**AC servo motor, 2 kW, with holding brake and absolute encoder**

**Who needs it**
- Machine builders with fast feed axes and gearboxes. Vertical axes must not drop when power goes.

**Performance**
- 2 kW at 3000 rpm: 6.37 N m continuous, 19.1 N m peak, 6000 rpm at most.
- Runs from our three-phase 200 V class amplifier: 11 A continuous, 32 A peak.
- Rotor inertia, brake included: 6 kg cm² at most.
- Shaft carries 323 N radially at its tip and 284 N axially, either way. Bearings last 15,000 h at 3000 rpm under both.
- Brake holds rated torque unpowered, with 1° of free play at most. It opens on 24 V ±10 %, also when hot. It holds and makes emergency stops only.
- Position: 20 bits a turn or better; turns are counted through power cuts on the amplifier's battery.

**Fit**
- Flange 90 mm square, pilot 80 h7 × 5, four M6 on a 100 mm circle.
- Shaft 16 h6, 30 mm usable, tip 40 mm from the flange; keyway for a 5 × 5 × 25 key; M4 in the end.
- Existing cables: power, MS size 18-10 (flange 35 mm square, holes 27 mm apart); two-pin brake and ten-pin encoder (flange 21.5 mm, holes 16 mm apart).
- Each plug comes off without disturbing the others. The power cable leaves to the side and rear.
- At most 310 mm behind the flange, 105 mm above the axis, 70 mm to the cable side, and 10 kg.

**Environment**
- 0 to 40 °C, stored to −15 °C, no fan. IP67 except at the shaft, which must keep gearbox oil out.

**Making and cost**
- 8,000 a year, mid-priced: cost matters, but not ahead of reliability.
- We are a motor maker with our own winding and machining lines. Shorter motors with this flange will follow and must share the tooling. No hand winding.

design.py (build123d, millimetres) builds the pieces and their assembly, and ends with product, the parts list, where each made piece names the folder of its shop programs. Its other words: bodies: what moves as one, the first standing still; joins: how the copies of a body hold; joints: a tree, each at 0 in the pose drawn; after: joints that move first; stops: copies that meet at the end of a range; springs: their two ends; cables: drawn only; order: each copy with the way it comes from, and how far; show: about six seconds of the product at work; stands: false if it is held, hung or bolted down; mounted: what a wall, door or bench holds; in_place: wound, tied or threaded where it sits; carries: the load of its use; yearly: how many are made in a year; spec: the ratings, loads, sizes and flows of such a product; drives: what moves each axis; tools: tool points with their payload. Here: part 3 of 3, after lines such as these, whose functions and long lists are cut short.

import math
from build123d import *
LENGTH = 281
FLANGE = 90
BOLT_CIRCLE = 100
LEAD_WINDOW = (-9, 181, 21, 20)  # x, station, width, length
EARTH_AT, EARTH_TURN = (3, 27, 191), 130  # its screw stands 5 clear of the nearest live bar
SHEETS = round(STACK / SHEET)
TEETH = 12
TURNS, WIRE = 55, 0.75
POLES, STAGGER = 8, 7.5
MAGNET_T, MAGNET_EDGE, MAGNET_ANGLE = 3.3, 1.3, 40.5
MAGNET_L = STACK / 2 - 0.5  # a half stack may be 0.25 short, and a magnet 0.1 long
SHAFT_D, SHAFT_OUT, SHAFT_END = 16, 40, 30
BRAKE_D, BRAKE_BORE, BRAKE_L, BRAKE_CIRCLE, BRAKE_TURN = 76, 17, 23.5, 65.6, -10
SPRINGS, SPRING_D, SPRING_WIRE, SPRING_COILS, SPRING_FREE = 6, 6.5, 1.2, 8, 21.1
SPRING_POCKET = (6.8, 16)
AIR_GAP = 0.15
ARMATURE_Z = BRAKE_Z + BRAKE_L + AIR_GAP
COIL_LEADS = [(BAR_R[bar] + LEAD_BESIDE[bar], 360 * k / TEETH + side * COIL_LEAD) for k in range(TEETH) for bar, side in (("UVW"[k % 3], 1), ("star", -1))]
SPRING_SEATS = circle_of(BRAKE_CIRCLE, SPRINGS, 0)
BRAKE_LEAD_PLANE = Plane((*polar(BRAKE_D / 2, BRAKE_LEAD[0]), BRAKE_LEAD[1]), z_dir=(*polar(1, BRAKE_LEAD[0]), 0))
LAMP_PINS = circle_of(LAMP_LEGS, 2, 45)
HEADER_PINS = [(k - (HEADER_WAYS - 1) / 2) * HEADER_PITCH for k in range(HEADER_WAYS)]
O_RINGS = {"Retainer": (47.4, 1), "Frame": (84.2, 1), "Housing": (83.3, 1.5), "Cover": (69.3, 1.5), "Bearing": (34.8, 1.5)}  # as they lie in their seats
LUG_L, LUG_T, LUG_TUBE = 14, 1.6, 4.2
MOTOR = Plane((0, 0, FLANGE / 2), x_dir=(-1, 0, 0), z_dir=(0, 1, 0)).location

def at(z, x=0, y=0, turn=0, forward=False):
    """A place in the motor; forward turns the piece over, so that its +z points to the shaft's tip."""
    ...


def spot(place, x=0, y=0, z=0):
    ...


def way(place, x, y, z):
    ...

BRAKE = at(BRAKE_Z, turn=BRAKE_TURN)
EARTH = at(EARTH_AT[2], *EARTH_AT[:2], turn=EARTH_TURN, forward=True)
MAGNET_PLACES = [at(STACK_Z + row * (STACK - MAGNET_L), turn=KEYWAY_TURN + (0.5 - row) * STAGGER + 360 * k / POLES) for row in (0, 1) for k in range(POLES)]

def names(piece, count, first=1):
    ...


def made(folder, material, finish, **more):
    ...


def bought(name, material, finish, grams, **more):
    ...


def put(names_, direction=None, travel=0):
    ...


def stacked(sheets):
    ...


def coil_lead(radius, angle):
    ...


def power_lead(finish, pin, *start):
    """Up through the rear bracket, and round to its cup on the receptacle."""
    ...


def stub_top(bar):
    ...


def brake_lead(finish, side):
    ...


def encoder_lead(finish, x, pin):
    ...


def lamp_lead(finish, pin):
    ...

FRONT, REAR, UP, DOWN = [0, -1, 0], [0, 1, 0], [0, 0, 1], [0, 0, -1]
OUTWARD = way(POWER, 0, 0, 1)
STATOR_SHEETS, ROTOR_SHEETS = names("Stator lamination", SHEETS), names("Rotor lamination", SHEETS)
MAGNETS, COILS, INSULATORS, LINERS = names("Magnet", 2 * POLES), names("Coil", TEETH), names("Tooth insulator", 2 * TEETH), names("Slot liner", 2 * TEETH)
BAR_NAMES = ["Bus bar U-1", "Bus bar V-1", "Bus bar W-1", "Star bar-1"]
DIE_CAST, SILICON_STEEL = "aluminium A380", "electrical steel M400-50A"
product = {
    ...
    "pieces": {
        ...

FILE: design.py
        "Encoder cover": made("encoder_cover", DIE_CAST, "#1c1e1e paint"),
        "Connector box": made("connector_box", DIE_CAST, "#1c1e1e paint"),
        "Box gasket": made("box_gasket", "rubber NBR", "black rubber"),
        "Rating label": made("rating_label", "PET", "light grey plastic"),
        "Stator lamination": made("stator_lamination", SILICON_STEEL, "steel"),
        "Slot liner": made("slot_liner", "PET", "#e8e0c8 plastic", flexible=True),
        "Tooth insulator": made("tooth_insulator", "PBT-GF30 V0", "#e8e0c8 plastic"),
        "Coil": bought(f"enamelled copper winding wire {WIRE}, inverter grade, class H, {TURNS} turns", "copper", "copper", 72),
        "Connection ring": made("connection_ring", "PBT-GF30 V0", "#e8e0c8 plastic"),
        "Bus bar U": made("bus_bar_u", "copper", "copper"),
        "Bus bar V": made("bus_bar_v", "copper", "copper"),
        "Bus bar W": made("bus_bar_w", "copper", "copper"),
        "Star bar": made("star_bar", "copper", "copper"),
        "Shaft": made("shaft", "steel C45", "bright steel"),
        "Rotor lamination": made("rotor_lamination", SILICON_STEEL, "steel"),
        "Magnet": bought(f"arc magnet 14.7 x {MAGNET_T} x {MAGNET_L}, neodymium N42UH", "neodymium magnet", "nickel", 22),
        "Magnet band": bought("glass-fibre banding tape 0.2, epoxy bonded", "glass fibre", "#c9c08a plastic", 8),
        "Balance ring": made("balance_ring", "brass C360", "brass"),
        "Front bearing inner ring": {"bought": "BEARING 6204"},
        "Front bearing outer ring": {"bought": "BEARING 6204"},
        "Rear bearing inner ring": {"bought": "BEARING 6202"},
        "Rear bearing outer ring": {"bought": "BEARING 6202"},
        "Circlip": bought("shaft circlip DIN 471 20 x 1.2, groove 19 x 1.3", "spring steel", "blackened spring steel", 1.3),
        "Wave washer": bought("wave spring washer for bearing 6202, 34.6 x 29 x 0.4, 60 N", "spring steel", "bright steel", 0.9, flexible=True),
        "Oil seal": bought("rotary shaft seal 20 x 35 x 7, type A, fkm", "rubber FKM", "black rubber", 10),
        "Brake body": made("brake_body", "mild steel S235", "zinc steel"),
        "Brake bobbin": made("brake_bobbin", "PBT-GF30 V0", "#e8e0c8 plastic"),
        "Brake coil": bought("enamelled copper winding wire 0.29, brake coil 24 V 11.8 W", "copper", "copper", 113),
        "Brake potting": bought("epoxy potting resin, class F", "epoxy resin", "black plastic", 3.5),
        "Lead sleeve": bought("silicone sleeving 3.2 x 0.65", "silicone", "white rubber", 0.1),
        "Brake spring": made("brake_spring", "spring steel", "bright steel"),
        "Brake spacer": made("brake_spacer", "free-cutting steel 11SMnPb30", "zinc steel"),
        "Armature": made("armature", "mild steel S235", "zinc steel"),
        "Friction disc": made("friction_disc", "bakelite", "#4a3b2c plastic"),  # a filled phenolic friction compound, bought to a static friction of 0.35 to 0.45
        "Fixed plate": made("fixed_plate", "mild steel S235", "zinc steel"),
        "Brake hub": made("brake_hub", "sintered steel", "steel"),
        "Hub key": bought("parallel key DIN6885 A 4 x 4 x 12, steel C45", "steel C45", "bright steel", 1.4),
        "Hub circlip": bought("shaft circlip DIN 471 12 x 1, groove 11.5 x 1.1", "spring steel", "blackened spring steel", 0.5),
        "Coupling": made("coupling", "stainless spring steel 301", "stainless steel"),
        "Encoder spindle": made("encoder_spindle", "stainless steel 303", "stainless steel"),
        "Encoder base": made("encoder_base", DIE_CAST, "aluminium"),
        "Encoder bearing inner ring": {"bought": "BEARING 6801"},
        "Encoder bearing outer ring": {"bought": "BEARING 6801"},
        "Shim": bought("shim ring 12 x 14.5 x 0.2, steel", "steel", "bright steel", 0.08),
        "Code disc": bought("glass code disc 40 x 12 x 1, 512 lines with two vernier tracks", "glass", "clear", 2.9),
        "Count magnet": bought("ring magnet 14 x 8 x 2, magnetised across, neodymium N35SH", "neodymium magnet", "nickel", 1.6),
        "Encoder lamp": bought("infrared LED TO-46 with collimating lens, 850 nm, 20 mA", "steel", "gold", 0.3),
        "Encoder mask": made("encoder_mask", "stainless steel 304", "stainless steel"),
        "Light sensor": bought("phased photodiode array with amplifiers, three tracks, 5 x 5, 3.3 V", "ceramic", "black plastic", 0.2),
        "Encoder board": made("encoder_board", "FR4", "green"),
        "Board header": bought("JST B6B-PH-K header, 6 ways, 2 A", "PA6", "white plastic", 0.3),
        "Board plug": bought("JST PHR-6 plug, 6 ways, 2 A", "PA6", "white plastic", 0.3),
        "Power receptacle": bought("circular connector MS3102A18-10P, 4 pins, 500 V 23 A", "aluminium", "#26282a paint", 32),
        "Brake receptacle": bought("circular connector CMV1-R2P, 2 pins, 200 V 10 A", "zinc", "nickel", 13),
        "Encoder receptacle": bought("circular connector CMV1-R10P, 10 pins, 200 V 3 A", "zinc", "nickel", 14),
        "Power gasket": bought("flange gasket for shell size 18, 1 thick", "rubber NBR", "black rubber", 0.7),
        "Small gasket": bought("flange gasket for CMV1 receptacle, 1 thick", "rubber NBR", "black rubber", 0.3),
        "Power cap": bought("push-on protective cap for 1 1/8 thread", "LDPE", "#dcdad4 plastic", 3.2),
        "Small cap": bought("push-on protective cap 17", "LDPE", "#dcdad4 plastic", 0.7),
        "Earth lug": bought("bare ring terminal 2.5 mm2, M4", "copper, tinned", "tin", 1.2),
        **{f"{name} O-ring": {"bought": f"ORING {math.floor(bore)}x{cord}"} for name, (bore, cord) in O_RINGS.items()},
        "Dowel": {"bought": "ISO2338 3x8"},
        "Stator pin": {"bought": "ISO2338 3x5"},
        "Frame lock washer": bought("spring lock washer M4, DIN 127 B, 4.1 x 7.6 x 0.9", "zinc steel", "zinc steel", 0.2),
        "Frame screw": {"bought": "ISO4762 M4x16", "finish": "zinc steel"},
        "Tie screw": {"bought": "ISO4762 M4x80", "finish": "zinc steel"},
        "Cover screw": {"bought": "ISO4762 M4x12", "finish": "zinc steel"},
        "Retainer screw": {"bought": "ISO4762 M3x8", "finish": "zinc steel"},
        "Encoder screw": {"bought": "ISO4762 M3x8"},
        "Coupling screw": {"bought": "ISO7045 M2.5x6"},
        "Spindle screw": {"bought": "ISO4762 M3x12"},
        "Board screw": {"bought": "ISO7045 M2.5x6"},
        "Brake screw": {"bought": "ISO4762 M4x20"},
        "Plate screw": {"bought": "ISO10642 M4x20"},
        "Earth screw": {"bought": "ISO4762 M4x8"},
        "Earth lock washer": bought("spring lock washer M4, DIN 127 B, 4.1 x 7.6 x 0.9", "zinc steel", "zinc steel", 0.2),
        "Box washer": {"bought": "ISO7089 M3", "finish": "zinc steel"},
        "Box lock washer": bought("spring lock washer M3, DIN 127 B, 3.1 x 6.2 x 0.8", "zinc steel", "zinc steel", 0.1),
        "Box screw": {"bought": "ISO4762 M3x10", "finish": "zinc steel"},
        "Power screw": {"bought": "ISO4762 M3x10", "finish": "zinc steel"},
        "Receptacle screw": {"bought": "ISO7045 M2.5x8", "finish": "zinc steel"},
    },
    # The friction disc floats on its splines; it is listed with the rotor
    "bodies": {
        "stator": ["Frame-1"],
        "rotor": [
            "Shaft-1", *ROTOR_SHEETS, *MAGNETS, "Magnet band-1", *names("Balance ring", 2), "Front bearing inner ring-1", "Rear bearing inner ring-1", "Circlip-1",
            "Brake hub-1", "Hub key-1", "Hub circlip-1", "Friction disc-1",
            "Encoder spindle-1", "Spindle screw-1", *names("Encoder bearing inner ring", 2), "Shim-1", "Code disc-1", "Count magnet-1"],
        "armature": ["Armature-1"],
    },
    "joins": [
        *[[sheet, following, "glue"] for stack in (STATOR_SHEETS, ROTOR_SHEETS) for sheet, following in zip(stack, stack[1:])],  # bonding varnish makes each stack one block
        # The laser weld along the stator's seam joins each sheet to itself, and so is not listed
        # The frame is shrunk on the stator, and the core on the shaft, with retaining compound. Every sheet is gripped; eight of each stack are listed
        *[[sheet, "Frame-1", "press"] for sheet in STATOR_SHEETS[SHEETS // 16::SHEETS // 8]],
        *[[sheet, "Shaft-1", "press"] for sheet in ROTOR_SHEETS[::SHEETS // 7]],
        *[[insulator, STATOR_SHEETS[0 if k < TEETH else -1], "glue"] for k, insulator in enumerate(INSULATORS)],  # pegs locate, impregnating varnish holds
        *[[insulator, "Connection ring-1", "glue"] for insulator in INSULATORS[TEETH:]],
        *[[coil, insulator, "glue"] for coil, insulator in zip(COILS * 2, INSULATORS)],
        *[[liner, coil, "glue"] for liner, coil in zip(LINERS, COILS * 2)],
        *[[bar, "Connection ring-1", "glue"] for bar in BAR_NAMES],
        # A magnet is bonded to all the sheets under it; the bond is listed where it ends, on the balance ring
        *[[magnet, f"Balance ring-{1 + k // POLES}", "glue"] for k, magnet in enumerate(MAGNETS)],
        *[["Magnet band-1", magnet, "glue"] for magnet in MAGNETS],
        *[[hub, "Shaft-1", "press"] for hub in (*names("Balance ring", 2), "Front bearing inner ring-1", "Rear bearing inner ring-1", "Brake hub-1")],
        *[[inner, "Encoder spindle-1", "glue"] for inner in names("Encoder bearing inner ring", 2)],
        *[[outer, "Encoder base-1", "glue"] for outer in names("Encoder bearing outer ring", 2)],
        ["Circlip-1", "Shaft-1", "snap"], ["Hub circlip-1", "Shaft-1", "snap"], ["Oil seal-1", "Retainer-1", "press"],
        ["Dowel-1", "Frame-1", "press"], ["Dowel-2", "Frame-1", "press"], ["Dowel-3", "Rear bracket-1", "press"], ["Stator pin-1", "Frame-1", "press"],
        ["Brake potting-1", "Brake body-1", "glue"], ["Brake potting-1", "Brake coil-1", "glue"], ["Brake potting-1", "Brake bobbin-1", "glue"], ["Lead sleeve-1", "Brake body-1", "glue"],
        ["Code disc-1", "Encoder spindle-1", "glue"], ["Count magnet-1", "Encoder spindle-1", "glue"], ["Encoder lamp-1", "Encoder base-1", "glue"],
        ["Light sensor-1", "Encoder board-1", "solder"], ["Encoder mask-1", "Light sensor-1", "glue"], ["Board header-1", "Encoder board-1", "solder"], ["Board plug-1", "Board header-1", "press"],
        ["Power cap-1", "Power receptacle-1", "press"], ["Small cap-1", "Brake receptacle-1", "press"], ["Small cap-2", "Encoder receptacle-1", "press"],
        ["Rating label-1", "Frame-1", "glue"],
        # Screws without a lock washer go in with thread locker, which is not listed
    ],
    "joints": [
        {"name": "shaft", "type": "hinge", "on": "stator", "moves": "rotor", "at": spot(MOTOR), "axis": FRONT, "after": {"brake": AIR_GAP}},
        {"name": "brake", "type": "slide", "on": "stator", "moves": "armature", "at": spot(at(ARMATURE_Z)), "axis": FRONT, "range": [0, AIR_GAP]},
    ],
    "stops": [
        {"joint": "brake", "at": 0, "between": ["Armature-1", "Friction disc-1"]},
        {"joint": "brake", "at": AIR_GAP, "between": ["Armature-1", "Brake body-1"]},
    ],
    "springs": [
        {"copy": spring, "from": ["stator", spot(BRAKE, x, y, BRAKE_L - SPRING_POCKET[1])], "to": ["armature", spot(BRAKE, x, y, BRAKE_L + AIR_GAP)]}
        for spring, (x, y) in zip(names("Brake spring", SPRINGS), SPRING_SEATS)],
    # Direct drive, 0.62 N m per ampere: rated torque at 10.3 A, 19.3 N m at 32 A; 6000 rpm at most.
    "drives": [{"joint": "shaft", "by": ["Coil-1", "Magnet-1"], "rated": 6.37, "peak": 19.1, "speed": 36000, "brake": True}],
    "tools": [{"on": "Shaft-1", "at": spot(at(-SHAFT_OUT)), "payload_kg": 33}],
    "carries": [{"on": ["Shaft-1"], "newtons": 323}],
    "stands": False, "mounted": ["Front bracket-1"],  # at work it is bolted to a machine by its flange
    # Rails, all from the amplifier's cabinet, which also holds the fuses, the overload trip, the stop button, safe torque off, the brake's relay and its varistor:
    #   three phases, 136 V, 10.3 A rated, 32 A peak: power receptacle A, B, C - 2 mm2 leads - bus bars U, V, W - twelve coils - star bar
    #   protective earth: power receptacle D - 2 mm2 lead - lug on the rear bracket
    #   24 V DC, 0.49 A: brake receptacle 1, 2 - two leads - brake coil; the stop button opens the relay, and the springs close the brake
    #   5 V, 0.1 A, battery 3.6 V, serial pair and shield: encoder receptacle - six leads - keyed plug - encoder board
    #   on the board: lamp, on two leads, from the 5 V; 3.3 V for light sensor, line driver, memory and thermistor;
    #   a second 3.3 V, which the battery keeps up, for the controller and the two latches that count turns
    #   all parts on the board are of the 125 C grade
    # The power and brake leads are threaded through their window or hole as its casting is offered up, and are 25 longer, to be soldered and sleeved outside.
    # The encoder's harness is made up in the cover on the bench; its slack lies over the board, outside the disc's cup. All are drawn by the shortest way
    "cables": [
        *[coil_lead(*lead) for lead in COIL_LEADS],
        power_lead("red plastic", (1, 1), stub_top("U")),
        power_lead("white plastic", (-1, 1), stub_top("V")),
        power_lead("black plastic", (-1, -1), stub_top("W")),
        power_lead("green plastic", (1, -1), (EARTH, (LUG_L, 0, LUG_TUBE / 2), (1, 0, 0)), (MOTOR, (LEAD_WINDOW[0], FLANGE / 2, EARTH_AT[2] - LUG_TUBE), (0, 1, -0.3))),
        brake_lead("yellow plastic", -1),
        brake_lead("yellow plastic", 1),
        *[encoder_lead(f"{colour} plastic", x, pin) for colour, x, pin in zip(("red", "black", "blue", "white", "orange", "green"), HEADER_PINS, (6, 9, 5, 4, 7, 3))],
        *[lamp_lead(f"{colour} plastic", pin) for colour, pin in zip(("red", "black"), LAMP_PINS)],
    ],
    "order": [
        {"group": "wound stator", "steps": [
            *stacked(STATOR_SHEETS),
            # From here the stack lies opened out flat at its hinges; it is rolled shut and welded before the connection ring goes on. It is drawn shut
            *[{"put": [liner], "in_place": "opened"} for liner in LINERS],  # laid on its tooth with its flaps open, and folded shut round the wound coil
            put(INSULATORS[:TEETH], FRONT, 10),
            put(INSULATORS[TEETH:], REAR, 10),
            *[{"put": [coil], "in_place": "wound"} for coil in COILS],
            put("Connection ring-1", REAR, 10),
            put(BAR_NAMES, REAR, 10)]},
        {"group": "rotor core", "steps": stacked(ROTOR_SHEETS)},
        {"group": "seal retainer", "steps": [put("Retainer-1"), put("Oil seal-1", FRONT, 15)]},
        {"group": "rotor and flange", "steps": [
            put("Shaft-1"),
            put("Balance ring-1", REAR, 225),
            put("@rotor core", REAR, 220),
            put("Balance ring-2", REAR, 75),
            *[put(magnet, way(place, 1, 0, 0), 10) for magnet, place in zip(MAGNETS, MAGNET_PLACES)],
            {"put": ["Magnet band-1"], "in_place": "wound"},  # the rotor is then magnetised, and balanced in two planes
            put(["Rear bearing inner ring-1", "Rear bearing outer ring-1"], REAR, 60),
            put("Hub key-1", DOWN, 10),
            put("Front bracket-1", FRONT, 60),
            put(["Front bearing inner ring-1", "Front bearing outer ring-1"], FRONT, 60),
            put("Circlip-1", FRONT, 45),
            put("Retainer O-ring-1", FRONT, 45),
            put("@seal retainer", FRONT, 45),
            put(names("Retainer screw", 4), FRONT, 15)]},
        {"group": "rear end", "steps": [
            put("Rear bracket-1"),
            put("Earth lug-1", FRONT, 30),
            put("Earth lock washer-1", FRONT, 30),
            put("Earth screw-1", FRONT, 35),
            put("Wave washer-1", FRONT, 30),
            put("Bearing O-ring-1", FRONT, 30),
            put("Dowel-3", REAR, 10),
            put("Housing O-ring-1", REAR, 10)]},
        {"group": "wound bobbin", "steps": [put("Brake bobbin-1"), {"put": ["Brake coil-1"], "in_place": "wound"}]},
        {"group": "brake magnet", "steps": [
            put("Brake body-1"),
            put("@wound bobbin", REAR, 20),  # its leads go down the splice pocket and out through the hole
            put("Lead sleeve-1", way(BRAKE, *BRAKE_LEAD_PLANE.z_dir), 15),
            {"put": ["Brake potting-1"], "in_place": "poured"}]},
        {"group": "board", "steps": [put("Encoder board-1"), put("Light sensor-1", FRONT, 5), put("Encoder mask-1", FRONT, 5), put("Board header-1", REAR, 10)]},

        {"group": "encoder", "steps": [
            put("Encoder base-1"),
            put("Encoder lamp-1", REAR, 10),
            put(["Encoder bearing inner ring-1", "Encoder bearing outer ring-1"], REAR, 20),
            put("Shim-1", REAR, 20),
            put(["Encoder bearing inner ring-2", "Encoder bearing outer ring-2"], REAR, 20),
            put("Encoder spindle-1", REAR, 25),
            put("Code disc-1", REAR, 10),
            put("Count magnet-1", REAR, 10),
            put("@board", REAR, 10),
            put(names("Board screw", 3), REAR, 10),
            put("Coupling-1", FRONT, 10),
            put(names("Coupling screw", 2), FRONT, 10)]},
        {"group": "cover", "steps": [
            put("Encoder cover-1"),
            put("Small gasket-2", UP, 10),
            put("Encoder receptacle-1", UP, 15),
            put(names("Receptacle screw", 4, 5), UP, 20)]},
        {"group": "pinned frame", "steps": [put("Frame-1"), put("Stator pin-1", DOWN, 10)]},
        {"group": "framed stator", "steps": [
            put("@pinned frame"),
            put("@wound stator", REAR, 165),
            put(["Dowel-1", "Frame O-ring-1"], FRONT, 15),
            put(["Dowel-2", "Frame O-ring-2"], REAR, 25)]},
        put("@rotor and flange"),  # the nest grips the shaft's end, with the tip on an anvil; it steadies the flange by its pilot and leaves its face free
        put("@framed stator", REAR, 250),  # lowered on guide posts, as the magnets pull it sideways
        put(names("Frame lock washer", 4), FRONT, 20),
        put(names("Frame screw", 4), FRONT, 25),
        put("@rear end", REAR, 75),
        put("@brake magnet", REAR, 60),
        put(names("Brake screw", 3), REAR, 45),
        put(names("Brake spring", SPRINGS), REAR, 20),
        put(names("Brake spacer", 3), REAR, 15),
        put("Armature-1", REAR, 35),
        put("Brake hub-1", REAR, 30),  # pressed on in the open, against the nest's anvil under the shaft's tip, so that the bearings carry none of it
        put("Hub circlip-1", REAR, 20),
        put("Friction disc-1", REAR, 30),  # it slides on over the bevelled teeth
        put("Fixed plate-1", REAR, 25),
        put(names("Plate screw", 3), REAR, 25),
        put("Brake housing-1", REAR, 60),
        put(names("Tie screw", 4), REAR, 90),
        put("Cover O-ring-1", REAR, 20),
        put("@encoder", REAR, 15),
        put("Spindle screw-1", REAR, 30),
        put(names("Encoder screw", 2), REAR, 30),  # the angle to the magnets is then measured, and stored on the board
        put("Board plug-1", REAR, 10),
        put("@cover", REAR, 35),
        put(names("Cover screw", 4), REAR, 50),
        put(["Box gasket-1", "Small gasket-1"], UP, 10),
        put("Brake receptacle-1", UP, 15),
        put(names("Receptacle screw", 4), UP, 20),
        put("Connector box-1", UP, 25),
        put(names("Box washer", 4), UP, 45),
        put(names("Box lock washer", 4), UP, 45),
        put(names("Box screw", 4), UP, 55),
        put("Power gasket-1", OUTWARD, 15),
        put("Power receptacle-1", OUTWARD, 20),
        put(names("Power screw", 4), OUTWARD, 35),
        put("Power cap-1", OUTWARD, 20),
        put(names("Small cap", 2), UP, 10),
        put("Rating label-1", [1, 0, 0], 10),
    ],
    "show": [
        {"move": {"brake": AIR_GAP}, "seconds": 0.4},
        {"move": {"shaft": 180}, "seconds": 1},
        {"move": {"shaft": 1260}, "seconds": 2.4, "steady": True},
        {"move": {"shaft": 1080}, "seconds": 0.8},
        {"move": {"shaft": 720}, "seconds": 1},
        {"move": {"brake": 0}, "seconds": 0.4},
    ],
    "spec": {
        "grams": 8900, "size": [None, SHAFT_OUT + LENGTH, None], "mates": [["Front bracket-1", f"PCD {BOLT_CIRCLE}"]],
        "volts": 200, "watts": 2000, "ip": 67,  # the amplifier's supply class; the shaft passage is only oil-tight
        "loads": [{"joint": "shaft", "newton_metres": 19.1}, {"on": "Shaft-1", "newtons": 284, "way": REAR}],
    },
}
